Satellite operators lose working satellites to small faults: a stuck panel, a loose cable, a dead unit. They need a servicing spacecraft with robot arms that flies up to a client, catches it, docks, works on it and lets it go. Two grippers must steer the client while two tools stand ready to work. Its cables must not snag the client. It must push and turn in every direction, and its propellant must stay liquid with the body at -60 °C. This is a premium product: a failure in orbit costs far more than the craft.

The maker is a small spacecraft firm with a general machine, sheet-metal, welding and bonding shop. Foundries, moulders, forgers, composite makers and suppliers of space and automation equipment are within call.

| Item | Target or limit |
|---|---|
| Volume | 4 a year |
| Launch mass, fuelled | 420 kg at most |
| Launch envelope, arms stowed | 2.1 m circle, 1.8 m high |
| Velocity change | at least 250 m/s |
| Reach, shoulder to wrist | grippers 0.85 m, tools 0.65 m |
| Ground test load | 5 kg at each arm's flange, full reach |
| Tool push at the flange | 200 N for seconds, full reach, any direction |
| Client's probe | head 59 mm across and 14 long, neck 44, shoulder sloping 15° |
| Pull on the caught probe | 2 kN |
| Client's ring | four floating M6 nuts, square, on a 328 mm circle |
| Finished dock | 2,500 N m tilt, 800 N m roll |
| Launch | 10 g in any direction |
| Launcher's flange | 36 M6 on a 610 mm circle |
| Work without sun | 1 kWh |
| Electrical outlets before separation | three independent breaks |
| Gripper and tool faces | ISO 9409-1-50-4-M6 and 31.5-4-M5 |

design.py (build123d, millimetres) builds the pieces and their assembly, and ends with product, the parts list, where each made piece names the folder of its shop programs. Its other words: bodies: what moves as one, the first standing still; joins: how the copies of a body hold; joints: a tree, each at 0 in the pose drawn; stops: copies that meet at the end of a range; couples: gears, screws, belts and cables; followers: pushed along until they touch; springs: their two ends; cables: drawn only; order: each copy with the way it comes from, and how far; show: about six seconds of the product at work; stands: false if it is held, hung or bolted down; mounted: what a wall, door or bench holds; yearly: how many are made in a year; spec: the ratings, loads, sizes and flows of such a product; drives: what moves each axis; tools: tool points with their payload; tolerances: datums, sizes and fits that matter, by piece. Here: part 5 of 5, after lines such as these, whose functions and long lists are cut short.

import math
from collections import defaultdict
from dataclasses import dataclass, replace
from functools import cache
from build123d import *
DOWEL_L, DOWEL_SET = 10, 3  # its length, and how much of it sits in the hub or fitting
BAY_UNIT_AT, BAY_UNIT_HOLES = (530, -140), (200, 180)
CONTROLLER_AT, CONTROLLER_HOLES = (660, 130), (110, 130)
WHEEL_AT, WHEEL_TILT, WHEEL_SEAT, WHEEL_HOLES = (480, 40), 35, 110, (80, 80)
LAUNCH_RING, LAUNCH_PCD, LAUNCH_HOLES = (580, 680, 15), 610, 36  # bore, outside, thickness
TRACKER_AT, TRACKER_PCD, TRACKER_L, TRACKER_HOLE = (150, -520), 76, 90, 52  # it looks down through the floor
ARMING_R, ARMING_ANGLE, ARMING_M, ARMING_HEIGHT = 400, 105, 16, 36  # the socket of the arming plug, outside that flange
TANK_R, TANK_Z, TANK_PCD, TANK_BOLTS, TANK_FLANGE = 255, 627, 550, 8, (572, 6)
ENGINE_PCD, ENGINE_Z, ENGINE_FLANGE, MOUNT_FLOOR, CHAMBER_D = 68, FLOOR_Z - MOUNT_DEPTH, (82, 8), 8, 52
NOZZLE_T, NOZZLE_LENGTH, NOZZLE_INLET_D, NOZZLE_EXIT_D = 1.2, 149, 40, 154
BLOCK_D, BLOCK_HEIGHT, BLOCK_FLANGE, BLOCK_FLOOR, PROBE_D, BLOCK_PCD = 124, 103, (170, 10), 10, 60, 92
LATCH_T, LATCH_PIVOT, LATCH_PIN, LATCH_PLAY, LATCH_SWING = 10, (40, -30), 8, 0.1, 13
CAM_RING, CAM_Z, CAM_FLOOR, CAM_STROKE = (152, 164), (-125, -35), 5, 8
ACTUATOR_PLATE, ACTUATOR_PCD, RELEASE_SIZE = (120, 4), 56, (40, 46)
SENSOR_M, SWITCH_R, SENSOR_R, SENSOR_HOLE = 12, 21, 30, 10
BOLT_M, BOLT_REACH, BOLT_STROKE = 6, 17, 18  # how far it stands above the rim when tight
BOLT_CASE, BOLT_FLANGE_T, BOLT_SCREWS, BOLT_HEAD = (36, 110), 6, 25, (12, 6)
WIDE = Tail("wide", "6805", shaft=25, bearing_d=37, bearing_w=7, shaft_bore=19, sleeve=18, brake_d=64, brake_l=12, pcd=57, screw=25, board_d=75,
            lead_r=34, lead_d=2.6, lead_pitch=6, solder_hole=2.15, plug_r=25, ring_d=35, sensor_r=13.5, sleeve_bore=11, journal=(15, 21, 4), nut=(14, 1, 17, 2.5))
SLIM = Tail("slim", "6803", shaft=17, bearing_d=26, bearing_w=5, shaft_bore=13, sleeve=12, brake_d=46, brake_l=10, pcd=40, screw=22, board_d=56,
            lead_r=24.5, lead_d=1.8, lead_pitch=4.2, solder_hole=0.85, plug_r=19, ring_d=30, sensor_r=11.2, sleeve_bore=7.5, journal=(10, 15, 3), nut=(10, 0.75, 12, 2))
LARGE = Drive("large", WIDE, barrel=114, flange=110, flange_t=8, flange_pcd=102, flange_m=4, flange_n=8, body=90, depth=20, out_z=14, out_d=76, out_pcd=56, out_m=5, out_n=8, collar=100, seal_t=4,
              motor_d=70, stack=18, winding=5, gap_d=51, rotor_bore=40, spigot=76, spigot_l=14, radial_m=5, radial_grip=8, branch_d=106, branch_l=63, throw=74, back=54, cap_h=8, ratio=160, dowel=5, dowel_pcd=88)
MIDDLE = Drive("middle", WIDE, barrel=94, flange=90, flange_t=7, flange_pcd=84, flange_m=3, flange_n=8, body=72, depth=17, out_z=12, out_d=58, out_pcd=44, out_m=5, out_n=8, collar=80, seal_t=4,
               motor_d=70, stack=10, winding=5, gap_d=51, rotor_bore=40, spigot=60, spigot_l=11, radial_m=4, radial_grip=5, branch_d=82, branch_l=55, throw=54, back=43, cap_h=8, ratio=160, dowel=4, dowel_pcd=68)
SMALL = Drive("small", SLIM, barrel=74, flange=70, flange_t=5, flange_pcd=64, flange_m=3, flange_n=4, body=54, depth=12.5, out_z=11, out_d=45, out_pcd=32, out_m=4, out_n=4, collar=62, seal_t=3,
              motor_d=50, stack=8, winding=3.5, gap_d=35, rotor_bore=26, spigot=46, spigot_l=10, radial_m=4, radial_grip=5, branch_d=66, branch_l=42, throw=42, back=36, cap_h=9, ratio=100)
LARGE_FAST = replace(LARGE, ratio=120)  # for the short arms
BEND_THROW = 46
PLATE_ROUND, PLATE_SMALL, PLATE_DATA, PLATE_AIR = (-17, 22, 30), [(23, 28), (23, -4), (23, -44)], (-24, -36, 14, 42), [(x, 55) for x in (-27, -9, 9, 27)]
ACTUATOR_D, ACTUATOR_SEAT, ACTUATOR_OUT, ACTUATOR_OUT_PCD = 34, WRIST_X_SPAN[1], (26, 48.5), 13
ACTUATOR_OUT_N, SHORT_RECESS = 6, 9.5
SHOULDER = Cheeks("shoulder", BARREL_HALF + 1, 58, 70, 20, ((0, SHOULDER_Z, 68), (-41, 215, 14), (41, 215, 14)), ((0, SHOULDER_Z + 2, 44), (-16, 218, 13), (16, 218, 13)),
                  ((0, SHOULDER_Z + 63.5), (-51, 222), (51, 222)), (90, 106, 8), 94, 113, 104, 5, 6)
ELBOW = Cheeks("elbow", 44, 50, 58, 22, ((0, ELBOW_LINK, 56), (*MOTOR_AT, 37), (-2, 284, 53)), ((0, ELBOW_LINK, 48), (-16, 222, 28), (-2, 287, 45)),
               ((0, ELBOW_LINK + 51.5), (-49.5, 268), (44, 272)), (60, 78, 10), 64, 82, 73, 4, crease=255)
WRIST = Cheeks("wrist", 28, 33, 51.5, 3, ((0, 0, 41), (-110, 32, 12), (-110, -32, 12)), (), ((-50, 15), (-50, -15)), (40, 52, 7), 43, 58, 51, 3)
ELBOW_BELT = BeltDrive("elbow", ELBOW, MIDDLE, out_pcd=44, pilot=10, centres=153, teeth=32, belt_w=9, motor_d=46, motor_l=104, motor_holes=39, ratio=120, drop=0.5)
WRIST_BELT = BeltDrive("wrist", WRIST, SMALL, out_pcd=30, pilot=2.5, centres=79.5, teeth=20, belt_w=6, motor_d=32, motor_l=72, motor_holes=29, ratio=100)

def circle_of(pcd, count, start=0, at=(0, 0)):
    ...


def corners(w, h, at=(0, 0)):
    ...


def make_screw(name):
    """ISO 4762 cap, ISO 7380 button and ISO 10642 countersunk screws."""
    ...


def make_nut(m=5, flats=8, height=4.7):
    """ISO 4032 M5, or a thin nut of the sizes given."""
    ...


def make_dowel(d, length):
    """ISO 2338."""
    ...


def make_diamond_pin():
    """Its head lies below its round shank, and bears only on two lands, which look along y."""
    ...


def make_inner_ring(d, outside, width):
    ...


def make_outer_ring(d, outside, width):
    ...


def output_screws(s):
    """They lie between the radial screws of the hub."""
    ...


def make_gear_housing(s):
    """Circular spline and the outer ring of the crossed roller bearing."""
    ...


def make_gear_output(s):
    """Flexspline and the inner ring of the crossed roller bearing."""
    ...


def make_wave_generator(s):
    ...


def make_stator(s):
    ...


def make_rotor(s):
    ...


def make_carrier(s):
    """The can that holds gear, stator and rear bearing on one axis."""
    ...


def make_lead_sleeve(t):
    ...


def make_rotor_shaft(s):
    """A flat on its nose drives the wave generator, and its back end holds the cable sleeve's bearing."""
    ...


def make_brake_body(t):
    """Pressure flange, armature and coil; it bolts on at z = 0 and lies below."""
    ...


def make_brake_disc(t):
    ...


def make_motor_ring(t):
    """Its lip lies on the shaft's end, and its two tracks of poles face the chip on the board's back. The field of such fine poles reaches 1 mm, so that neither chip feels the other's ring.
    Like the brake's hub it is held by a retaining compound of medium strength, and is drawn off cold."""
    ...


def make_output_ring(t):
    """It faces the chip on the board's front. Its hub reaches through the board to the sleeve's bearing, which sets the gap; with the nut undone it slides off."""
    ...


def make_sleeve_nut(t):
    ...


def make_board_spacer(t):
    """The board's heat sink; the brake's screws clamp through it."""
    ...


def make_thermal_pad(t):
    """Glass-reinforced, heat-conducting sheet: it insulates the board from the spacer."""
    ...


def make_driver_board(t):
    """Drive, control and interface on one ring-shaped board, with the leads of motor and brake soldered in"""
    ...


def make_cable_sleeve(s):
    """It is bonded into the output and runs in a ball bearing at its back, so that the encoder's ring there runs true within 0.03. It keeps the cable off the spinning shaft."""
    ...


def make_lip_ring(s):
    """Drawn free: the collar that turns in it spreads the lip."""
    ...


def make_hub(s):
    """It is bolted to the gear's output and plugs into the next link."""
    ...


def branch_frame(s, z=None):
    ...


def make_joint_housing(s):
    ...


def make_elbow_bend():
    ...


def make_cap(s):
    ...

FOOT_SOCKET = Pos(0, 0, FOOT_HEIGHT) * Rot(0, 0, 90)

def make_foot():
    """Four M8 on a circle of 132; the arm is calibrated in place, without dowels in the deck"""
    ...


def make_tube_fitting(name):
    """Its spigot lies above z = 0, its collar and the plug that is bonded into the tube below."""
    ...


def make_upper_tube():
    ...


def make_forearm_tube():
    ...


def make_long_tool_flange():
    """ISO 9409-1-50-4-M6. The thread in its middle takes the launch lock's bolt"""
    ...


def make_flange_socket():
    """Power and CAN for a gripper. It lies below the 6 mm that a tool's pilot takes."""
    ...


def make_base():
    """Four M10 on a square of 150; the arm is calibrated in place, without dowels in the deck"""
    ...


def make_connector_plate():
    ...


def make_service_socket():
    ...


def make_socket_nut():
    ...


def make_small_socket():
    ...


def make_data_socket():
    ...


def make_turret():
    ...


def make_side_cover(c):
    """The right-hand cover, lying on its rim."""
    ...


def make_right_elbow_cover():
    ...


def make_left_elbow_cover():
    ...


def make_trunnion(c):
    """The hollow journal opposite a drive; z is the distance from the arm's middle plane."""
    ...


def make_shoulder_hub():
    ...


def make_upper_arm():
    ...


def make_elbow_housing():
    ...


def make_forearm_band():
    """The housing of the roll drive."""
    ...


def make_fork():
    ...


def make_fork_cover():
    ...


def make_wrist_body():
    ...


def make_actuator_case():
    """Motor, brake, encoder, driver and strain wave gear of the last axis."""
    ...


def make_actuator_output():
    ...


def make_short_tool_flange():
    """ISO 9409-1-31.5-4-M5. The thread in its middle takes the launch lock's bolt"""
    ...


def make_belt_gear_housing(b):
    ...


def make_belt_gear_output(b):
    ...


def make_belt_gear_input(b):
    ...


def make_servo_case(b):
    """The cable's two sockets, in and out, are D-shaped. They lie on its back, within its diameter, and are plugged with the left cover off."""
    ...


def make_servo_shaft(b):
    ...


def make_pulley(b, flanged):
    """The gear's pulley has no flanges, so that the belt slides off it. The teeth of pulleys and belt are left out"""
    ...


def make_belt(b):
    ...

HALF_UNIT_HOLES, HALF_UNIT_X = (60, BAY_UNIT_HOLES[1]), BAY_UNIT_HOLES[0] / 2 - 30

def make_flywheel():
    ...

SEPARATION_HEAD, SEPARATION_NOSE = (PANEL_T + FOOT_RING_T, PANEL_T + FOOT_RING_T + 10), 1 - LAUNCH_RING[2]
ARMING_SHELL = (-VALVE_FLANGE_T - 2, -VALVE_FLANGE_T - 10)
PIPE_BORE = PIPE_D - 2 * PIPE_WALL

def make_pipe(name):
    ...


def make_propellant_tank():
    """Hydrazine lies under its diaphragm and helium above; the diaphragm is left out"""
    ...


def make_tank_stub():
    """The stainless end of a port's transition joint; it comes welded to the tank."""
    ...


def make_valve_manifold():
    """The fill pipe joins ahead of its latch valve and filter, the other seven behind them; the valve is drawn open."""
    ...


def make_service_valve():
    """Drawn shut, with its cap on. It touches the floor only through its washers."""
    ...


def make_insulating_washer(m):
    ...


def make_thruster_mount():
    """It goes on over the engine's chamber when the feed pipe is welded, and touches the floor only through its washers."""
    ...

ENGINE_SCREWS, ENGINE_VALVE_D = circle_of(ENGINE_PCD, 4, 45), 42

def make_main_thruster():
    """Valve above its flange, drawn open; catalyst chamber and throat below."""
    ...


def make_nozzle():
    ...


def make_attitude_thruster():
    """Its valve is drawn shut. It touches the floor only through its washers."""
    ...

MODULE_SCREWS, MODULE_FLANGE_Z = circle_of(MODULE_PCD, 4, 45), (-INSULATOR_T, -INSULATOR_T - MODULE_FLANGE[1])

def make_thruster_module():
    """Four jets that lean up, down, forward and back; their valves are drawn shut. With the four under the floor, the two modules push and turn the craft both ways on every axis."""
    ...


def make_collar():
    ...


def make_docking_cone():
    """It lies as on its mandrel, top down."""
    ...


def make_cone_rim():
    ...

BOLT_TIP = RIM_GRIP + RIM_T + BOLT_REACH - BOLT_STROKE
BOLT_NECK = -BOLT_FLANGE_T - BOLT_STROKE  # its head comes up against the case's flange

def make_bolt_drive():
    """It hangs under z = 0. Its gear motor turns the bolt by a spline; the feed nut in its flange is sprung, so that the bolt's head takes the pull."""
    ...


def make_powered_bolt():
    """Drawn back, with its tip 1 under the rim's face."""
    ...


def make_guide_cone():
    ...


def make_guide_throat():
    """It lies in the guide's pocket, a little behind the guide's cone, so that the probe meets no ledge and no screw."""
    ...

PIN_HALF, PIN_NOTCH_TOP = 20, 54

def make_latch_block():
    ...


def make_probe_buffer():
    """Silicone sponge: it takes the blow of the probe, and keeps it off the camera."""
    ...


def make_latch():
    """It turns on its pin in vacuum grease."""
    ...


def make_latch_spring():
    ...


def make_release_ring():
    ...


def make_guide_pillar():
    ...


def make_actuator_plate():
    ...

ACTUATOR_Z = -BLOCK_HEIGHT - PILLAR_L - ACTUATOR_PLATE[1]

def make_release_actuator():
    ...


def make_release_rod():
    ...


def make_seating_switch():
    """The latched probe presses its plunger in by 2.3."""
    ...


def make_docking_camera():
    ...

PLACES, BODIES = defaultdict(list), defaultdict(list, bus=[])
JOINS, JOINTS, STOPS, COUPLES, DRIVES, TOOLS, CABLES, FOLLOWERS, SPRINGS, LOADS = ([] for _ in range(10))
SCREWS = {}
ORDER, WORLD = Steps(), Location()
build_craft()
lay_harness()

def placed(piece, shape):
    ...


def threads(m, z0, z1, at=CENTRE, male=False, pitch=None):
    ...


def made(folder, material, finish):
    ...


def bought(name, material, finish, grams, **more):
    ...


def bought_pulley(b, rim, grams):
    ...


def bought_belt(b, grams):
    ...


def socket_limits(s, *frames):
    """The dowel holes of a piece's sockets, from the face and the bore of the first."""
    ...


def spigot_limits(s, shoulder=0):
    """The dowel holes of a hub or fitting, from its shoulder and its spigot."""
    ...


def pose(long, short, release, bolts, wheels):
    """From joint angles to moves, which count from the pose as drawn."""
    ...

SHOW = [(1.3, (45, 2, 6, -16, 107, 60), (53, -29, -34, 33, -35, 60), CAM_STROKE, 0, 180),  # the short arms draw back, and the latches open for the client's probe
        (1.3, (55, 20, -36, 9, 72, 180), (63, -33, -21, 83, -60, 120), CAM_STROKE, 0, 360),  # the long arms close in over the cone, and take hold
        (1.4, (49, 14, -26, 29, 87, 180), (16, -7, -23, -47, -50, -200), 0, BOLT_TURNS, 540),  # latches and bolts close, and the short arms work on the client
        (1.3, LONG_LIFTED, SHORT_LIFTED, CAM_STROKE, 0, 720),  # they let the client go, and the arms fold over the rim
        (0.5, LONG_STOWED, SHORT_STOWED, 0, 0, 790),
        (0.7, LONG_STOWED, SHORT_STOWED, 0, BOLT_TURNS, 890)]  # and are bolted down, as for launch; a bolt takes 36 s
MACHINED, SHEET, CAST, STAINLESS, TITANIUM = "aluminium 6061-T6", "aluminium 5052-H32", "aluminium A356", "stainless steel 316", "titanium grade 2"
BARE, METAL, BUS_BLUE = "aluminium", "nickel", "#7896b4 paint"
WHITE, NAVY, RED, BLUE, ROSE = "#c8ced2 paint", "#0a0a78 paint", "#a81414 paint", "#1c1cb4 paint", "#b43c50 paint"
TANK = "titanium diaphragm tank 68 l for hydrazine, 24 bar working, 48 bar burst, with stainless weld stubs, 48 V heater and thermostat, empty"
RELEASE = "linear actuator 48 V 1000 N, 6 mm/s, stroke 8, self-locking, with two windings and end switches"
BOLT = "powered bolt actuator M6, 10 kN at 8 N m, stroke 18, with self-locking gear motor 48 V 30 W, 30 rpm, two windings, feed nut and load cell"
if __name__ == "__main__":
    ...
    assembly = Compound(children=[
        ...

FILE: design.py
        *placed("Flywheel", make_flywheel()),  # Flywheel
        *placed("Propellant tank", make_propellant_tank()),  # Propellant tank
        *placed("Tank stub", make_tank_stub()),  # Tank stub
        *placed("Valve manifold", make_valve_manifold()),  # Valve manifold
        *placed("Service valve", make_service_valve()),  # Service valve
        *placed("Gas valve", make_service_valve()),  # Gas valve
        *placed("Insulating washer", make_insulating_washer(6)),  # Insulating washer
        *placed("Module washer", make_insulating_washer(5)),  # Module washer
        *placed("Jet washer", make_insulating_washer(4)),  # Jet washer
        *placed("Main thruster", make_main_thruster()),  # Main thruster
        *placed("Attitude thruster", make_attitude_thruster()),  # Attitude thruster
        *placed("Thruster module", make_thruster_module()),  # Thruster module
        *placed("Thruster mount", make_thruster_mount()),  # Thruster mount
        *placed("Feed pipe", make_pipe("Feed pipe")),  # Feed pipe
        *placed("Jet pipe", make_pipe("Jet pipe")),  # Jet pipe
        *placed("Module pipe", make_pipe("Module pipe")),  # Module pipe
        *placed("Fill pipe", make_pipe("Fill pipe")),  # Fill pipe
        *placed("Gas pipe", make_pipe("Gas pipe")),  # Gas pipe
        *placed("Nozzle", make_nozzle()),  # Nozzle
        *placed("Collar", make_collar()),  # Collar
        *placed("Docking cone", make_docking_cone()),  # Docking cone
        *placed("Cone rim", make_cone_rim()),  # Cone rim
        *placed("Guide cone", make_guide_cone()),  # Guide cone
        *placed("Guide throat", make_guide_throat()),  # Guide throat
        *placed("Latch block", make_latch_block()),  # Latch block
        *placed("Probe buffer", make_probe_buffer()),  # Probe buffer
        *placed("Latch", make_latch()),  # Latch
        *placed("Latch pin", make_dowel(LATCH_PIN, 2 * PIN_HALF)),  # Latch pin
        *placed("Latch spring", make_latch_spring()),  # Latch spring
        *placed("Release ring", make_release_ring()),  # Release ring
        *placed("Guide pillar", make_guide_pillar()),  # Guide pillar
        *placed("Actuator plate", make_actuator_plate()),  # Actuator plate
        *placed("Release actuator", make_release_actuator()),  # Release actuator
        *placed("Release rod", make_release_rod()),  # Release rod
        *placed("Seating switch", make_seating_switch()),  # Seating switch
        *placed("Docking camera", make_docking_camera()),  # Docking camera
        *placed("Bolt drive", make_bolt_drive()),  # Bolt drive
        *placed("Powered bolt", make_powered_bolt()),  # Powered bolt
        *placed("Gear housing large 160", make_gear_housing(LARGE)),  # Gear housing large 160
        *placed("Gear output large 160", make_gear_output(LARGE)),  # Gear output large 160
        *placed("Wave generator large 160", make_wave_generator(LARGE)),  # Wave generator large 160
        *placed("Gear housing large 120", make_gear_housing(LARGE_FAST)),  # Gear housing large 120
        *placed("Gear output large 120", make_gear_output(LARGE_FAST)),  # Gear output large 120
        *placed("Wave generator large 120", make_wave_generator(LARGE_FAST)),  # Wave generator large 120
        *placed("Stator large", make_stator(LARGE)),  # Stator large
        *placed("Rotor large", make_rotor(LARGE)),  # Rotor large
        *placed("Motor carrier large", make_carrier(LARGE)),  # Motor carrier large
        *placed("Rotor shaft large", make_rotor_shaft(LARGE)),  # Rotor shaft large
        *placed("Cable sleeve large", make_cable_sleeve(LARGE)),  # Cable sleeve large
        *placed("Hub large", make_hub(LARGE)),  # Hub large
        *placed("Lip ring large", make_lip_ring(LARGE)),  # Lip ring large
        *placed("Joint housing large white", make_joint_housing(LARGE)),  # Joint housing large white
        *placed("Cap large white", make_cap(LARGE)),  # Cap large white
        *placed("Joint housing large blue", make_joint_housing(LARGE)),  # Joint housing large blue
        *placed("Cap large blue", make_cap(LARGE)),  # Cap large blue
        *placed("Gear housing middle 160", make_gear_housing(MIDDLE)),  # Gear housing middle 160
        *placed("Gear output middle 160", make_gear_output(MIDDLE)),  # Gear output middle 160
        *placed("Wave generator middle 160", make_wave_generator(MIDDLE)),  # Wave generator middle 160
        *placed("Stator middle", make_stator(MIDDLE)),  # Stator middle
        *placed("Rotor middle", make_rotor(MIDDLE)),  # Rotor middle
        *placed("Brake body middle", make_brake_body(MIDDLE.tail)),  # Brake body middle
        *placed("Brake disc middle", make_brake_disc(MIDDLE.tail)),  # Brake disc middle
        *placed("Motor carrier middle", make_carrier(MIDDLE)),  # Motor carrier middle
        *placed("Rotor shaft middle", make_rotor_shaft(MIDDLE)),  # Rotor shaft middle
        *placed("Cable sleeve middle", make_cable_sleeve(MIDDLE)),  # Cable sleeve middle
        *placed("Hub middle", make_hub(MIDDLE)),  # Hub middle
        *placed("Lip ring middle", make_lip_ring(MIDDLE)),  # Lip ring middle
        *placed("Joint housing middle white", make_joint_housing(MIDDLE)),  # Joint housing middle white
        *placed("Cap middle white", make_cap(MIDDLE)),  # Cap middle white
        *placed("Cap middle blue", make_cap(MIDDLE)),  # Cap middle blue
        *placed("Gear housing small 100", make_gear_housing(SMALL)),  # Gear housing small 100
        *placed("Gear output small 100", make_gear_output(SMALL)),  # Gear output small 100
        *placed("Wave generator small 100", make_wave_generator(SMALL)),  # Wave generator small 100
        *placed("Stator small", make_stator(SMALL)),  # Stator small
        *placed("Rotor small", make_rotor(SMALL)),  # Rotor small
        *placed("Motor carrier small", make_carrier(SMALL)),  # Motor carrier small
        *placed("Rotor shaft small", make_rotor_shaft(SMALL)),  # Rotor shaft small
        *placed("Cable sleeve small", make_cable_sleeve(SMALL)),  # Cable sleeve small
        *placed("Hub small", make_hub(SMALL)),  # Hub small
        *placed("Lip ring small", make_lip_ring(SMALL)),  # Lip ring small
        *placed("Joint housing small white", make_joint_housing(SMALL)),  # Joint housing small white
        *placed("Cap small white", make_cap(SMALL)),  # Cap small white
        *placed("Joint housing small blue", make_joint_housing(SMALL)),  # Joint housing small blue
        *placed("Cap small blue", make_cap(SMALL)),  # Cap small blue
        *placed("Motor bearing 6805 outer ring", make_outer_ring(WIDE.shaft, WIDE.bearing_d, WIDE.bearing_w)),  # Motor bearing 6805 outer ring
        *placed("Motor bearing 6805 inner ring", make_inner_ring(WIDE.shaft, WIDE.bearing_d, WIDE.bearing_w)),  # Motor bearing 6805 inner ring
        *placed("Brake body wide", make_brake_body(WIDE)),  # Brake body wide
        *placed("Brake disc wide", make_brake_disc(WIDE)),  # Brake disc wide
        *placed("Motor encoder ring wide", make_motor_ring(WIDE)),  # Motor encoder ring wide
        *placed("Output encoder ring wide", make_output_ring(WIDE)),  # Output encoder ring wide
        *placed("Sleeve nut wide", make_sleeve_nut(WIDE)),  # Sleeve nut wide
        *placed("Sleeve bearing wide outer ring", make_outer_ring(*WIDE.journal)),  # Sleeve bearing wide outer ring
        *placed("Sleeve bearing wide inner ring", make_inner_ring(*WIDE.journal)),  # Sleeve bearing wide inner ring
        *placed("Lead sleeve wide", make_lead_sleeve(WIDE)),  # Lead sleeve wide
        *placed("Board spacer wide", make_board_spacer(WIDE)),  # Board spacer wide
        *placed("Thermal pad wide", make_thermal_pad(WIDE)),  # Thermal pad wide
        *placed("Driver board wide", make_driver_board(WIDE)),  # Driver board wide
        *placed("Motor bearing 6803 outer ring", make_outer_ring(SLIM.shaft, SLIM.bearing_d, SLIM.bearing_w)),  # Motor bearing 6803 outer ring
        *placed("Motor bearing 6803 inner ring", make_inner_ring(SLIM.shaft, SLIM.bearing_d, SLIM.bearing_w)),  # Motor bearing 6803 inner ring
        *placed("Brake body slim", make_brake_body(SLIM)),  # Brake body slim
        *placed("Brake disc slim", make_brake_disc(SLIM)),  # Brake disc slim
        *placed("Motor encoder ring slim", make_motor_ring(SLIM)),  # Motor encoder ring slim
        *placed("Output encoder ring slim", make_output_ring(SLIM)),  # Output encoder ring slim
        *placed("Sleeve nut slim", make_sleeve_nut(SLIM)),  # Sleeve nut slim
        *placed("Sleeve bearing slim outer ring", make_outer_ring(*SLIM.journal)),  # Sleeve bearing slim outer ring
        *placed("Sleeve bearing slim inner ring", make_inner_ring(*SLIM.journal)),  # Sleeve bearing slim inner ring
        *placed("Lead sleeve slim", make_lead_sleeve(SLIM)),  # Lead sleeve slim
        *placed("Board spacer slim", make_board_spacer(SLIM)),  # Board spacer slim
        *placed("Thermal pad slim", make_thermal_pad(SLIM)),  # Thermal pad slim
        *placed("Driver board slim", make_driver_board(SLIM)),  # Driver board slim
        *placed("Dowel pin 5x10", make_dowel(LARGE.dowel, DOWEL_L)),  # Dowel pin 5x10
        *placed("Dowel pin 4x10", make_dowel(MIDDLE.dowel, DOWEL_L)),  # Dowel pin 4x10
        *placed("Diamond pin 4x10", make_diamond_pin()),  # Diamond pin 4x10
        *placed("Foot", make_foot()),  # Foot
        *placed("Elbow bend", make_elbow_bend()),  # Elbow bend
        *placed("Upper tube", make_upper_tube()),  # Upper tube
        *placed("Forearm tube", make_forearm_tube()),  # Forearm tube
        *placed("Shoulder tube fitting", make_tube_fitting("shoulder")),  # Shoulder tube fitting
        *placed("Elbow tube fitting", make_tube_fitting("elbow")),  # Elbow tube fitting
        *placed("Forearm tube fitting", make_tube_fitting("forearm")),  # Forearm tube fitting
        *placed("Wrist tube fitting", make_tube_fitting("wrist")),  # Wrist tube fitting

        *placed("Long arm tool flange", make_long_tool_flange()),  # Long arm tool flange
        *placed("Flange socket", make_flange_socket()),  # Flange socket
        *placed("Base", make_base()),  # Base
        *placed("Connector plate", make_connector_plate()),  # Connector plate
        *placed("Service socket", make_service_socket()),  # Service socket
        *placed("Socket nut", make_socket_nut()),  # Socket nut
        *placed("Data socket", make_data_socket()),  # Data socket
        *placed("Small socket", make_small_socket()),  # Small socket
        *placed("Turret", make_turret()),  # Turret
        *placed("Turret cover", make_side_cover(SHOULDER)),  # Turret cover
        *placed("Shoulder hub", make_shoulder_hub()),  # Shoulder hub
        *placed("Upper arm", make_upper_arm()),  # Upper arm
        *placed("Right elbow cover", make_right_elbow_cover()),  # Right elbow cover
        *placed("Left elbow cover", make_left_elbow_cover()),  # Left elbow cover
        *placed("Elbow housing", make_elbow_housing()),  # Elbow housing
        *placed("Forearm band", make_forearm_band()),  # Forearm band
        *placed("Fork", make_fork()),  # Fork
        *placed("Fork cover", make_fork_cover()),  # Fork cover
        *placed("Wrist body", make_wrist_body()),  # Wrist body
        *placed("Short arm tool flange", make_short_tool_flange()),  # Short arm tool flange
        *placed("Shoulder trunnion", make_trunnion(SHOULDER)),  # Shoulder trunnion
        *placed("Shoulder bearing outer ring", make_outer_ring(*SHOULDER.bearing)),  # Shoulder bearing outer ring
        *placed("Shoulder bearing inner ring", make_inner_ring(*SHOULDER.bearing)),  # Shoulder bearing inner ring
        *placed("Elbow trunnion", make_trunnion(ELBOW)),  # Elbow trunnion
        *placed("Elbow bearing outer ring", make_outer_ring(*ELBOW.bearing)),  # Elbow bearing outer ring
        *placed("Elbow bearing inner ring", make_inner_ring(*ELBOW.bearing)),  # Elbow bearing inner ring
        *placed("Wrist trunnion", make_trunnion(WRIST)),  # Wrist trunnion
        *placed("Wrist bearing outer ring", make_outer_ring(*WRIST.bearing)),  # Wrist bearing outer ring
        *placed("Wrist bearing inner ring", make_inner_ring(*WRIST.bearing)),  # Wrist bearing inner ring
        *placed("Elbow gear housing", make_belt_gear_housing(ELBOW_BELT)),  # Elbow gear housing
        *placed("Elbow gear output", make_belt_gear_output(ELBOW_BELT)),  # Elbow gear output
        *placed("Elbow gear input", make_belt_gear_input(ELBOW_BELT)),  # Elbow gear input
        *placed("Elbow servo case", make_servo_case(ELBOW_BELT)),  # Elbow servo case
        *placed("Elbow servo shaft", make_servo_shaft(ELBOW_BELT)),  # Elbow servo shaft
        *placed("Elbow gear pulley", make_pulley(ELBOW_BELT, flanged=False)),  # Elbow gear pulley
        *placed("Elbow motor pulley", make_pulley(ELBOW_BELT, flanged=True)),  # Elbow motor pulley
        *placed("Elbow belt", make_belt(ELBOW_BELT)),  # Elbow belt
        *placed("Wrist gear housing", make_belt_gear_housing(WRIST_BELT)),  # Wrist gear housing
        *placed("Wrist gear output", make_belt_gear_output(WRIST_BELT)),  # Wrist gear output
        *placed("Wrist gear input", make_belt_gear_input(WRIST_BELT)),  # Wrist gear input
        *placed("Wrist servo case", make_servo_case(WRIST_BELT)),  # Wrist servo case
        *placed("Wrist servo shaft", make_servo_shaft(WRIST_BELT)),  # Wrist servo shaft
        *placed("Wrist gear pulley", make_pulley(WRIST_BELT, flanged=False)),  # Wrist gear pulley
        *placed("Wrist motor pulley", make_pulley(WRIST_BELT, flanged=True)),  # Wrist motor pulley
        *placed("Wrist belt", make_belt(WRIST_BELT)),  # Wrist belt
        *placed("Flange actuator case", make_actuator_case()),  # Flange actuator case
        *placed("Flange actuator output", make_actuator_output()),  # Flange actuator output
        *placed("Nut M5", make_nut()),  # Nut M5
        *placed("Countersunk screw M4x12", make_screw("ISO10642 M4x12")),  # Countersunk screw M4x12
        *placed("Countersunk screw M6x50", make_screw("ISO10642 M6x50")),  # Countersunk screw M6x50
        *placed("Countersunk screw M8x40", make_screw("ISO10642 M8x40")),  # Countersunk screw M8x40
        *placed("Cap screw M3x8", make_screw("ISO4762 M3x8")),  # Cap screw M3x8
        *placed("Cap screw M3x10", make_screw("ISO4762 M3x10")),  # Cap screw M3x10
        *placed("Cap screw M3x12", make_screw("ISO4762 M3x12")),  # Cap screw M3x12
        *placed("Cap screw M3x16", make_screw("ISO4762 M3x16")),  # Cap screw M3x16
        *placed("Cap screw M3x20", make_screw("ISO4762 M3x20")),  # Cap screw M3x20
        *placed("Cap screw M3x22", make_screw("ISO4762 M3x22")),  # Cap screw M3x22
        *placed("Cap screw M3x25", make_screw("ISO4762 M3x25")),  # Cap screw M3x25
        *placed("Cap screw M4x10", make_screw("ISO4762 M4x10")),  # Cap screw M4x10
        *placed("Cap screw M4x12", make_screw("ISO4762 M4x12")),  # Cap screw M4x12
        *placed("Cap screw M4x20", make_screw("ISO4762 M4x20")),  # Cap screw M4x20
        *placed("Cap screw M5x12", make_screw("ISO4762 M5x12")),  # Cap screw M5x12
        *placed("Cap screw M5x16", make_screw("ISO4762 M5x16")),  # Cap screw M5x16
        *placed("Cap screw M5x20", make_screw("ISO4762 M5x20")),  # Cap screw M5x20
        *placed("Cap screw M5x30", make_screw("ISO4762 M5x30")),  # Cap screw M5x30
        *placed("Cap screw M5x35", make_screw("ISO4762 M5x35")),  # Cap screw M5x35
        *placed("Cap screw M5x40", make_screw("ISO4762 M5x40")),  # Cap screw M5x40
        *placed("Cap screw M6x16", make_screw("ISO4762 M6x16")),  # Cap screw M6x16
        *placed("Cap screw M6x30", make_screw("ISO4762 M6x30")),  # Cap screw M6x30
        *placed("Cap screw M6x40", make_screw("ISO4762 M6x40")),  # Cap screw M6x40
        *placed("Cap screw M8x30", make_screw("ISO4762 M8x30")),  # Cap screw M8x30
        *placed("Cap screw M10x30", make_screw("ISO4762 M10x30")),  # Cap screw M10x30
        *placed("Button screw M3x8", make_screw("ISO7380 M3x8")),  # Button screw M3x8
        *placed("Button screw M4x8", make_screw("ISO7380 M4x8")),  # Button screw M4x8
        *placed("Button screw M4x20", make_screw("ISO7380 M4x20")),  # Button screw M4x20
        *placed("Button screw M5x12", make_screw("ISO7380 M5x12")),  # Button screw M5x12
    ])

product = {
    "name": "SpaceDrone servicing spacecraft",
    "yearly": 4,
    "pieces": {
        "Deck skin": made("deck_skin", SHEET, BUS_BLUE),
        "Floor skin": made("floor_skin", SHEET, BUS_BLUE),
        "Deck core": bought("vented aluminium honeycomb 20 mm, cut to shape", "aluminium honeycomb", "aluminium", 1900),
        "Floor core": bought("vented aluminium honeycomb 20 mm, cut to shape, for the floor", "aluminium honeycomb", "aluminium", 1900),
        "Panel insert": made("panel_insert", MACHINED, BARE),
        "Tapped insert": made("tapped_insert", MACHINED, BARE),
        "Edge rail": made("edge_rail", MACHINED, BARE),
        "Corner pad": made("corner_pad", MACHINED, BARE),
        "Central cylinder": made("central_cylinder", SHEET, BARE),
        "Tapped ring": made("tapped_ring", MACHINED, BARE),
        "Foot ring": made("foot_ring", MACHINED, BARE),
        "Top ring": made("top_ring", MACHINED, BARE),
        "Tank ring": made("tank_ring", MACHINED, BARE),
        "Launch ring": made("launch_ring", MACHINED, BARE),
        "Web cleat": made("web_cleat", MACHINED, BARE),
        "Edge cleat": made("edge_cleat", MACHINED, BARE),
        "Corner post": made("corner_post", MACHINED, BARE),
        "Shear web": made("shear_web", SHEET, BARE),
        "Web core": bought("vented aluminium honeycomb 20 mm, 479 x 554, with potted sleeves for M5", "aluminium honeycomb", "aluminium", 620),
        "Wheel bracket": made("wheel_bracket", SHEET, BARE),
        "Solar wall skin": made("solar_wall_skin", SHEET, BUS_BLUE),
        "Port wall skin": made("port_wall_skin", SHEET, BUS_BLUE),
        "Corner wall": made("corner_wall", SHEET, BUS_BLUE),
        "Corner rib": made("corner_rib", MACHINED, BARE),
        "Wall core": bought("vented aluminium honeycomb 12 mm, 980 x 570", "aluminium honeycomb", "aluminium", 480),
        "Port wall core": bought("vented aluminium honeycomb 12 mm, 980 x 570, with opening", "aluminium honeycomb", "aluminium", 465),
        "Wall liner": made("wall_liner", SHEET, BARE),
        "Port wall liner": made("port_wall_liner", SHEET, BARE),
        "Port cup": made("port_cup", MACHINED, BUS_BLUE),
        "Solar skin": made("solar_skin", SHEET, "#b4b8bc paint"),
        "Solar back skin": made("solar_back_skin", SHEET, "#b4b8bc paint"),
        "Solar core": bought("vented aluminium honeycomb 6 mm, 1030 x 644, with potted holes", "aluminium honeycomb", "aluminium", 310),
        "Solar spacer": made("solar_spacer", MACHINED, BARE),
        "Solar pad": made("solar_pad", SHEET, BARE),
        "Solar junction": bought("potted junction with seven blocking diodes, 100 V 1 A, and keyed socket", "epoxy plastic", "black plastic", 6),
        "Cell string": bought("string of 12 triple-junction solar cells with cover glass, 29 V 0.45 A", "glass", "#14128c plastic", 60),
        "Battery": bought("lithium-ion battery 48 V 1.5 kWh with protection, isolator relay, thermistors and heater", "aluminium case", "black anodised aluminium", 16000, threads=threads(5, 0, 11, corners(*BAY_UNIT_HOLES))),
        "Power unit": bought("power conditioning and distribution unit 48 V 60 A, with solar regulator, ten fused rails and three separation relays in series", "aluminium case", "gold", 9000, threads=threads(5, 0, 11, corners(*BAY_UNIT_HOLES))),
        "Flight computer": bought("flight computer with inertial unit, 48 V 40 W, and drivers for valves, heaters and actuators on a second supply", "aluminium case", "black anodised aluminium", 5000, threads=threads(5, 0, 11, corners(*HALF_UNIT_HOLES))),
        "Radio": bought("S-band transceiver 48 V 25 W", "aluminium case", "gold", 2500, threads=threads(5, 0, 11, corners(*HALF_UNIT_HOLES))),
        "Antenna": bought("S-band patch antenna 80 x 80, 50 ohm, with angled socket", "aluminium and laminate", "white plastic", 110),
        "Deck bush": bought("silicone tube 24 x 21, cut to 22", "silicone", "grey rubber", 3),
        "Web grommet": bought("silicone tube 56 x 53, cut to 22", "silicone", "grey rubber", 6),
        "Cylinder bush": bought("silicone tube 24 x 21, cut to 10", "silicone", "grey rubber", 1.2),
        "Pipe bush": bought("silicone pipe bush 18 x 8, 10 long, grooved for a heater", "silicone", "grey rubber", 2.3),
        "Sensor bush": bought("silicone tube 10 x 7, cut to 4", "silicone", "grey rubber", 0.2),
        "Arm controller": bought("arm controller 48 V 10 A, CAN, with two series cut-off switches, and 56 V brake chopper with 500 J resistor", "aluminium case", "black anodised aluminium", 2200, threads=threads(5, 0, 11, corners(*CONTROLLER_HOLES))),
        "Star tracker": bought("star tracker 48 V 3 W", "aluminium case", "black anodised aluminium", 700, threads=threads(6, 0, 11, circle_of(TRACKER_PCD, 4, 45))),
        "Separation switch": bought("plunger switch M12 x 1, 48 long, with two contacts, 48 V 1 A", "stainless steel", "steel", 48, threads=threads(SENSOR_M, 5, SEPARATION_NOSE, male=True, pitch=1)),
        "Arming socket": bought("flanged circular socket M16 x 1, 4 poles, 48 V 2 A", "aluminium", "nickel", 55, threads=threads(ARMING_M, *ARMING_SHELL, male=True, pitch=1)),
        "Arming plug": bought("bridging plug M16 x 1, 4 poles, 48 V 2 A", "aluminium", "nickel", 12, threads=threads(ARMING_M, ARMING_SHELL[0] - 1, ARMING_SHELL[1], pitch=1)),
        "Reaction wheel case": bought("reaction wheel 6 N m s, 6000 rpm, with 48 V motor and driver", "aluminium case", "black anodised aluminium", 1900, threads=threads(5, 0, 11, corners(*WHEEL_HOLES))),
        "Flywheel": bought("reaction wheel 6 N m s, 6000 rpm, with 48 V motor and driver", "stainless steel", "steel", 2400),
        "Propellant tank": bought(TANK, "titanium", "titanium", 8800),
        "Tank stub": bought(TANK, "stainless steel 316", "stainless steel", 30),
        "Valve manifold": bought("welded hydrazine manifold, 24 bar, with 48 V latch valve, filter, pressure sensor, heater and thermostat", "stainless steel 316", "stainless steel", 1000),
        "Service valve": bought("fill and drain valve with sealing cap, 24 bar, for hydrazine, with 48 V 5 W heater in its foot and thermostat", "stainless steel 316", "stainless steel", 220),
        "Gas valve": bought("fill and vent valve with sealing cap, 24 bar, for helium", "stainless steel 316", "stainless steel", 220),
        "Insulating washer": bought("insulating washer 6.6 x 16 x 4, glass-epoxy G10", "FR4", "green plastic", 1.2),
        "Module washer": bought("insulating washer 5.5 x 12 x 4, glass-epoxy G10", "FR4", "green plastic", 0.7),
        "Jet washer": bought("insulating washer 4.5 x 12 x 4, glass-epoxy G10", "FR4", "green plastic", 0.7),
        "Main thruster": bought("hydrazine thruster 200 N with 48 V two-seat valve, heaters and thermostat", "stainless steel 316", "stainless steel", 1250, threads=threads(5, MOUNT_FLOOR, MOUNT_FLOOR + ENGINE_FLANGE[1], ENGINE_SCREWS)),
        "Attitude thruster": bought("hydrazine thruster 10 N with 48 V two-seat valve, heaters and thermostat", "stainless steel 316", "stainless steel", 205),
        "Thruster module": bought("module of four hydrazine thrusters 10 N with 48 V two-seat valves, heaters and thermostat", "stainless steel 316", "stainless steel", 1600, threads=threads(5, *MODULE_FLANGE_Z, MODULE_SCREWS)),
        "Thruster mount": made("thruster_mount", MACHINED, BARE),
        "Feed pipe": made("feed_pipe", STAINLESS, "stainless steel"),
        "Jet pipe": made("jet_pipe", STAINLESS, "stainless steel"),
        "Module pipe": made("module_pipe", STAINLESS, "stainless steel"),
        "Fill pipe": made("fill_pipe", STAINLESS, "stainless steel"),
        "Gas pipe": made("gas_pipe", STAINLESS, "stainless steel"),
        "Nozzle": made("nozzle", STAINLESS, "stainless steel"),
        "Collar": made("collar", SHEET, METAL),
        "Docking cone": made("docking_cone", SHEET, METAL),
        "Cone rim": made("cone_rim", MACHINED, METAL),
        "Guide cone": made("guide_cone", SHEET, "#2a2724 paint"),
        "Guide throat": made("guide_throat", MACHINED, "black anodised aluminium"),
        "Latch block": made("latch_block", MACHINED, BARE),
        "Probe buffer": made("probe_buffer", "foam", "grey rubber"),
        "Latch": made("latch", "stainless steel 420", "stainless steel"),
        "Latch pin": {"bought": "ISO2338 8x40"},
        "Latch spring": made("latch_spring", "stainless steel 304", "stainless steel"),
        "Release ring": made("release_ring", MACHINED, BARE),
        "Guide pillar": made("guide_pillar", STAINLESS, "stainless steel"),
        "Actuator plate": made("actuator_plate", MACHINED, BARE),
        "Release actuator": bought(RELEASE, "aluminium case", "black anodised aluminium", 280, threads=threads(4, 0, -10, circle_of(ACTUATOR_PCD, 2))),
        "Release rod": bought(RELEASE, "stainless steel", "steel", 26, threads=threads(5, CAM_Z[0] - ACTUATOR_Z, CAM_Z[0] - ACTUATOR_Z - 10)),
        "Seating switch": bought("plunger limit switch M12, 48 V 1 A", "stainless steel", "steel", 16, threads=threads(SENSOR_M, BLOCK_FLOOR, -2, male=True, pitch=1)),
        "Docking camera": bought("miniature camera M12 with lamp, 5 V", "stainless steel", "blackened steel", 14, threads=threads(SENSOR_M, BLOCK_FLOOR, -2, male=True, pitch=1)),
        "Bolt drive": bought(BOLT, "aluminium case", "black anodised aluminium", 520, threads=threads(BOLT_M, 0, -BOLT_FLANGE_T)),
        "Powered bolt": bought(BOLT, "stainless steel", "steel", 15, threads=threads(BOLT_M, BOLT_TIP, BOLT_NECK, male=True)),
        "Gear housing large 160": bought("strain wave reducer, high-torque hollow unit 25 with crossed roller bearing, 160 to 1, 140 N m on average", "alloy steel", "grey steel", 545),
        "Gear output large 160": bought("strain wave reducer, high-torque hollow unit 25 with crossed roller bearing, 160 to 1, 140 N m on average", "bearing steel", "bright steel", 465, threads=threads(LARGE.out_m, LARGE.out_z, 2, output_screws(LARGE))),
        "Wave generator large 160": bought("strain wave reducer, high-torque hollow unit 25 with crossed roller bearing, 160 to 1, 140 N m on average", "alloy steel", "bright steel", 320),
        "Gear housing large 120": bought("strain wave reducer, high-torque hollow unit 25 with crossed roller bearing, 120 to 1, 140 N m on average", "alloy steel", "grey steel", 545),
        "Gear output large 120": bought("strain wave reducer, high-torque hollow unit 25 with crossed roller bearing, 120 to 1, 140 N m on average", "bearing steel", "bright steel", 465, threads=threads(LARGE_FAST.out_m, LARGE_FAST.out_z, 2, output_screws(LARGE_FAST))),
        "Wave generator large 120": bought("strain wave reducer, high-torque hollow unit 25 with crossed roller bearing, 120 to 1, 140 N m on average", "alloy steel", "bright steel", 320),
        "Stator large": bought("frameless torque motor 70 x 18, bore 40, 1.25 N m, 14 A, wound for 5000 rpm at 48 V", "laminated steel and copper", "copper", 270),
        "Rotor large": bought("frameless torque motor 70 x 18, bore 40, 1.25 N m, 14 A, wound for 5000 rpm at 48 V", "steel ring with magnets", "nickel", 112),
        "Motor carrier large": made("motor_carrier_large", MACHINED, BARE),
        "Rotor shaft large": made("rotor_shaft_large", TITANIUM, "titanium"),
        "Cable sleeve large": made("cable_sleeve_large", MACHINED, BARE),
        "Hub large": made("hub_large", MACHINED, BARE),
        "Lip ring large": bought("lip seal 100 x 110 x 4", "rubber FKM", "black rubber", 10),
        "Joint housing large white": made("joint_housing_large", CAST, WHITE),
        "Cap large white": made("cap_large", MACHINED, WHITE),
        "Joint housing large blue": made("joint_housing_large", CAST, NAVY),
        "Cap large blue": made("cap_large", MACHINED, NAVY),
        "Gear housing middle 160": bought("strain wave reducer, high-torque hollow unit 20 with crossed roller bearing, 160 to 1, 64 N m on average", "alloy steel", "grey steel", 355),
        "Gear output middle 160": bought("strain wave reducer, high-torque hollow unit 20 with crossed roller bearing, 160 to 1, 64 N m on average", "bearing steel", "bright steel", 222, threads=threads(MIDDLE.out_m, MIDDLE.out_z, 2, output_screws(MIDDLE))),
        "Wave generator middle 160": bought("strain wave reducer, high-torque hollow unit 20 with crossed roller bearing, 160 to 1, 64 N m on average", "alloy steel", "bright steel", 140),
        "Stator middle": bought("frameless torque motor 70 x 10, bore 40, 0.75 N m, 8.2 A, wound for 5000 rpm at 48 V", "laminated steel and copper", "copper", 185),
        "Rotor middle": bought("frameless torque motor 70 x 10, bore 40, 0.75 N m, 8.2 A, wound for 5000 rpm at 48 V", "steel ring with magnets", "nickel", 72),
        "Brake body middle": bought("spring-applied hollow brake 0.75 N m, 48 V, bore 25, 64 x 12", "steel", "zinc steel", 190),
        "Brake disc middle": bought("spring-applied hollow brake 0.75 N m, 48 V, bore 25, 64 x 12", "steel hub with linings", "blackened steel", 25),
        "Motor carrier middle": made("motor_carrier_middle", MACHINED, BARE),
        "Rotor shaft middle": made("rotor_shaft_middle", TITANIUM, "titanium"),
        "Cable sleeve middle": made("cable_sleeve_middle", MACHINED, BARE),
        "Hub middle": made("hub_middle", MACHINED, BARE),
        "Lip ring middle": bought("lip seal 80 x 90 x 4", "rubber FKM", "black rubber", 8),
        "Joint housing middle white": made("joint_housing_middle", CAST, WHITE),
        "Cap middle white": made("cap_middle", MACHINED, WHITE),
        "Cap middle blue": made("cap_middle", MACHINED, NAVY),
        "Gear housing small 100": bought("strain wave reducer, high-torque hollow unit 14 with crossed roller bearing, 100 to 1, 14 N m on average", "alloy steel", "grey steel", 185),
        "Gear output small 100": bought("strain wave reducer, high-torque hollow unit 14 with crossed roller bearing, 100 to 1, 14 N m on average", "bearing steel", "bright steel", 120, threads=threads(SMALL.out_m, SMALL.out_z, 2, output_screws(SMALL))),
        "Wave generator small 100": bought("strain wave reducer, high-torque hollow unit 14 with crossed roller bearing, 100 to 1, 14 N m on average", "alloy steel", "bright steel", 55),
        "Stator small": bought("frameless torque motor 50 x 8, bore 26, 0.25 N m, 2.7 A, wound for 5000 rpm at 48 V", "laminated steel and copper", "copper", 68),
        "Rotor small": bought("frameless torque motor 50 x 8, bore 26, 0.25 N m, 2.7 A, wound for 5000 rpm at 48 V", "steel ring with magnets", "nickel", 32),
        "Motor carrier small": made("motor_carrier_small", MACHINED, BARE),
        "Rotor shaft small": made("rotor_shaft_small", TITANIUM, "titanium"),
        "Cable sleeve small": made("cable_sleeve_small", MACHINED, BARE),
        "Hub small": made("hub_small", MACHINED, BARE),
        "Lip ring small": bought("lip seal 62 x 70 x 3", "rubber FKM", "black rubber", 4),
        "Joint housing small white": made("joint_housing_small", CAST, WHITE),
        "Cap small white": made("cap_small", MACHINED, WHITE),
        "Joint housing small blue": made("joint_housing_small", CAST, NAVY),
        "Cap small blue": made("cap_small", MACHINED, NAVY),
        "Motor bearing 6805 outer ring": {"bought": "BEARING 6805"},
        "Motor bearing 6805 inner ring": {"bought": "BEARING 6805"},
        "Brake body wide": bought("spring-applied hollow brake 1.5 N m, 48 V, bore 25, 64 x 12", "steel", "zinc steel", 190),
        "Brake disc wide": bought("spring-applied hollow brake 1.5 N m, 48 V, bore 25, 64 x 12", "steel hub with linings", "blackened steel", 25),
        "Motor encoder ring wide": bought("absolute encoder ring, two nonius tracks of 32 and 31 pole pairs, 35 across, on a steel hub of bore 25", "steel with ferrite", "blackened steel", 11),
        "Output encoder ring wide": bought("absolute encoder ring, two nonius tracks of 32 and 31 pole pairs, 35 across, on a steel hub of bore 15", "steel with ferrite", "blackened steel", 17),
        "Sleeve nut wide": bought("thin panel nut M14x1, hexagon 17, 2.5 thick", "brass", "nickel", 1.6, threads=threads(WIDE.nut[0], 0, WIDE.nut[3], pitch=WIDE.nut[1])),
        "Sleeve bearing wide outer ring": bought("ball bearing 6702, 15 x 21 x 4", "bearing steel", "bright steel", 2.2),
        "Sleeve bearing wide inner ring": bought("ball bearing 6702, 15 x 21 x 4", "bearing steel", "bright steel", 1.2),
        "Lead sleeve wide": bought("silicone sleeving 4 x 3, cut to 8", "silicone", "grey rubber", 0.1),
        "Board spacer wide": made("board_spacer_wide", MACHINED, BARE),
        "Thermal pad wide": made("thermal_pad_wide", "silicone", "grey rubber"),
        "Driver board wide": made("driver_board_wide", "FR4", "green plastic"),
        "Motor bearing 6803 outer ring": {"bought": "BEARING 6803"},
        "Motor bearing 6803 inner ring": {"bought": "BEARING 6803"},
        "Brake body slim": bought("spring-applied hollow brake 0.25 N m, 48 V, bore 17, 46 x 10", "steel", "zinc steel", 80),
        "Brake disc slim": bought("spring-applied hollow brake 0.25 N m, 48 V, bore 17, 46 x 10", "steel hub with linings", "blackened steel", 12),
        "Motor encoder ring slim": bought("absolute encoder ring, two nonius tracks of 32 and 31 pole pairs, 30 across, on a steel hub of bore 17", "steel with ferrite", "blackened steel", 10),
        "Output encoder ring slim": bought("absolute encoder ring, two nonius tracks of 32 and 31 pole pairs, 30 across, on a steel hub of bore 10", "steel with ferrite", "blackened steel", 13),
        "Sleeve nut slim": bought("thin panel nut M10x0.75, hexagon 12, 2 thick", "brass", "nickel", 0.8, threads=threads(SLIM.nut[0], 0, SLIM.nut[3], pitch=SLIM.nut[1])),
        "Sleeve bearing slim outer ring": bought("ball bearing 6700, 10 x 15 x 3", "bearing steel", "bright steel", 0.9),
        "Sleeve bearing slim inner ring": bought("ball bearing 6700, 10 x 15 x 3", "bearing steel", "bright steel", 0.5),
        "Lead sleeve slim": bought("silicone sleeving 3 x 2, cut to 6", "silicone", "grey rubber", 0.1),
        "Board spacer slim": made("board_spacer_slim", MACHINED, BARE),
        "Thermal pad slim": made("thermal_pad_slim", "silicone", "grey rubber"),
        "Driver board slim": made("driver_board_slim", "FR4", "green plastic"),
        "Dowel pin 5x10": {"bought": "ISO2338 5x10"},
        "Dowel pin 4x10": {"bought": "ISO2338 4x10"},
        "Diamond pin 4x10": bought("diamond locating pin, hardened, press shank 4 p6 x 4, head 3.98 x 6 with lands of 1", "stainless steel", "bright steel", 0.8),
        "Foot": made("foot", MACHINED, RED),
        "Elbow bend": made("elbow_bend", CAST, NAVY),
        "Upper tube": made("upper_tube", MACHINED, WHITE),
        "Forearm tube": made("forearm_tube", MACHINED, WHITE),
        "Shoulder tube fitting": made("shoulder_tube_fitting", MACHINED, WHITE),
        "Elbow tube fitting": made("elbow_tube_fitting", MACHINED, WHITE),
        "Forearm tube fitting": made("forearm_tube_fitting", MACHINED, WHITE),
        "Wrist tube fitting": made("wrist_tube_fitting", MACHINED, WHITE),
        "Long arm tool flange": made("long_arm_tool_flange", MACHINED, RED),
        "Flange socket": bought("miniature circular socket 8, keyed, 6 poles, 48 V 3 A", "brass", "nickel", 2.5),
        "Base": made("base", CAST, BLUE),
        "Connector plate": made("connector_plate", MACHINED, BLUE),
        "Service socket": bought("circular socket 30, 19 poles, for ground power and the stop plug", "aluminium", "#1c1cb4 paint", 40, threads=threads(PLATE_ROUND[2], -5, -14, male=True, pitch=1)),
        "Socket nut": bought("round jam nut M30 x 1", "aluminium", "aluminium", 5, threads=threads(PLATE_ROUND[2], 0, 4, pitch=1)),
        "Data socket": bought("rectangular data socket, 15 poles", "aluminium", "#1c1cb4 paint", 18),
        "Small socket": bought("panel socket M12, 8 poles", "brass", "nickel", 14, threads=threads(12, 0, -9, male=True, pitch=1)),
        "Turret": made("turret", CAST, METAL),
        "Turret cover": made("turret_cover", CAST, METAL),
        "Shoulder hub": made("shoulder_hub", MACHINED, BARE),
        "Upper arm": made("upper_arm", CAST, METAL),
        "Right elbow cover": made("right_elbow_cover", CAST, "#26268c paint"),
        "Left elbow cover": made("left_elbow_cover", CAST, METAL),
        "Elbow housing": made("elbow_housing", CAST, WHITE),
        "Forearm band": made("forearm_band", MACHINED, BLUE),
        "Fork": made("fork", CAST, METAL),
        "Fork cover": made("fork_cover", MACHINED, METAL),
        "Wrist body": made("wrist_body", CAST, ROSE),
        "Short arm tool flange": made("short_arm_tool_flange", MACHINED, ROSE),
        "Shoulder trunnion": made("shoulder_trunnion", MACHINED, BARE),
        "Shoulder bearing outer ring": bought("thin section bearing 90 x 106 x 8, radial", "bearing steel", "bright steel", 74),
        "Shoulder bearing inner ring": bought("thin section bearing 90 x 106 x 8, radial", "bearing steel", "bright steel", 42),
        "Elbow trunnion": made("elbow_trunnion", MACHINED, BARE),
        "Elbow bearing outer ring": bought("thin section bearing 60 x 78 x 10, radial", "bearing steel", "bright steel", 66),
        "Elbow bearing inner ring": bought("thin section bearing 60 x 78 x 10, radial", "bearing steel", "bright steel", 38),

        "Wrist trunnion": made("wrist_trunnion", MACHINED, BARE),
        "Wrist bearing outer ring": bought("thin section bearing 40 x 52 x 7, radial", "bearing steel", "bright steel", 21),
        "Wrist bearing inner ring": bought("thin section bearing 40 x 52 x 7, radial", "bearing steel", "bright steel", 12),
        "Elbow gear housing": bought("strain wave reducer, high-torque unit 20 with input shaft and crossed roller bearing, 120 to 1, 64 N m on average", "alloy steel", "grey steel", 500),
        "Elbow gear output": bought("strain wave reducer, high-torque unit 20 with input shaft and crossed roller bearing, 120 to 1, 64 N m on average", "bearing steel", "bright steel", 222, threads=threads(ELBOW_BELT.gear.out_m, ELBOW_BELT.out_y, ELBOW_BELT.out_y + 9.5, ELBOW_BELT.out_screws)),
        "Elbow gear input": bought("strain wave reducer, high-torque unit 20 with input shaft and crossed roller bearing, 120 to 1, 64 N m on average", "alloy steel", "bright steel", 10),
        "Elbow servo case": bought("servo motor 48 V 0.64 N m, 200 W at 3000 rpm, 5000 rpm at most, with brake, absolute encoder and CAN driver", "aluminium case", "black anodised aluminium", 860),
        "Elbow servo shaft": bought("servo motor 48 V 0.64 N m, 200 W at 3000 rpm, 5000 rpm at most, with brake, absolute encoder and CAN driver", "steel", "bright steel", 31),
        "Elbow gear pulley": bought_pulley(ELBOW_BELT, "plain", 19),
        "Elbow motor pulley": bought_pulley(ELBOW_BELT, "flanged", 20),
        "Elbow belt": bought_belt(ELBOW_BELT, 9),
        "Wrist gear housing": bought("strain wave reducer, flat unit 14 with input shaft and crossed roller bearing, 100 to 1, 7.7 N m on average, 19 N m peak", "alloy steel", "grey steel", 205),
        "Wrist gear output": bought("strain wave reducer, flat unit 14 with input shaft and crossed roller bearing, 100 to 1, 7.7 N m on average, 19 N m peak", "bearing steel", "bright steel", 130, threads=threads(WRIST_BELT.gear.out_m, WRIST_BELT.out_y, WRIST_BELT.out_y + 9.5, WRIST_BELT.out_screws)),
        "Wrist gear input": bought("strain wave reducer, flat unit 14 with input shaft and crossed roller bearing, 100 to 1, 7.7 N m on average, 19 N m peak", "alloy steel", "bright steel", 7),
        "Wrist servo case": bought("servo motor 48 V 0.16 N m, 50 W at 3000 rpm, 5000 rpm at most, with brake, absolute encoder and CAN driver", "aluminium case", "black anodised aluminium", 250),
        "Wrist servo shaft": bought("servo motor 48 V 0.16 N m, 50 W at 3000 rpm, 5000 rpm at most, with brake, absolute encoder and CAN driver", "steel", "bright steel", 29),
        "Wrist gear pulley": bought_pulley(WRIST_BELT, "plain", 5),
        "Wrist motor pulley": bought_pulley(WRIST_BELT, "flanged", 6),
        "Wrist belt": bought_belt(WRIST_BELT, 3),
        "Flange actuator case": bought("servo actuator 48 V 50 W with flat strain wave gear 14, 80 to 1, 5.4 N m rated, 16 N m peak, crossed roller bearing, brake, absolute encoder and CAN driver", "aluminium case", ROSE, 410),
        "Flange actuator output": bought("servo actuator 48 V 50 W with flat strain wave gear 14, 80 to 1, 5.4 N m rated, 16 N m peak, crossed roller bearing, brake, absolute encoder and CAN driver", "bearing steel", "bright steel", 55, threads=threads(3, ACTUATOR_OUT[1], ACTUATOR_OUT[1] - 8, circle_of(ACTUATOR_OUT_PCD, ACTUATOR_OUT_N))),
        "Nut M5": {"bought": "ISO4032 M5"},
        **{piece: {"bought": standard} for piece, standard in SCREWS.items()},
    },
    "bodies": dict(BODIES),
    "joins": JOINS,
    "joints": JOINTS,
    "stops": STOPS,
    "couples": COUPLES,
    "followers": FOLLOWERS,
    "springs": SPRINGS,
    "drives": DRIVES,
    "tools": TOOLS,
    "cables": CABLES,
    "order": ORDER,
    "show": [{"move": pose(*row), "seconds": seconds} for seconds, *row in SHOW],
    "tolerances": {
        "Foot": socket_limits(LARGE, FOOT_SOCKET),
        "Joint housing large white": socket_limits(LARGE, branch_frame(LARGE)),
        "Joint housing large blue": socket_limits(LARGE, branch_frame(LARGE)),
        "Joint housing middle white": socket_limits(MIDDLE, branch_frame(MIDDLE)),
        "Elbow bend": socket_limits(MIDDLE, Location(), branch_frame(MIDDLE, -BEND_THROW)),
        "Hub large": spigot_limits(LARGE, LARGE.next_z),
        "Hub middle": spigot_limits(MIDDLE, MIDDLE.next_z),
        "Shoulder tube fitting": spigot_limits(LARGE),
        "Elbow tube fitting": spigot_limits(MIDDLE),
        "Forearm tube fitting": spigot_limits(MIDDLE),
    },
    "stands": False,
    "mounted": ["Launch ring-1"],
    # The mass is an estimate: 380 kg at launch, less 52 kg of hydrazine. The thermal blankets are left out
    "spec": {"grams": 328000, "volts": 48, "loads": LOADS,
             "flows": [{"of": "hydrazine", "bar": 24, "in": [0, 0, TANK_Z - TANK_R + 10], "out": [0, 0, NOZZLE_LENGTH], "bore": PIPE_BORE}],
             "mates": [["Long arm tool flange-1", "PCD 50"], ["Short arm tool flange-1", "PCD 31.5"], ["Launch ring-1", f"PCD {LAUNCH_PCD}"]]},
}
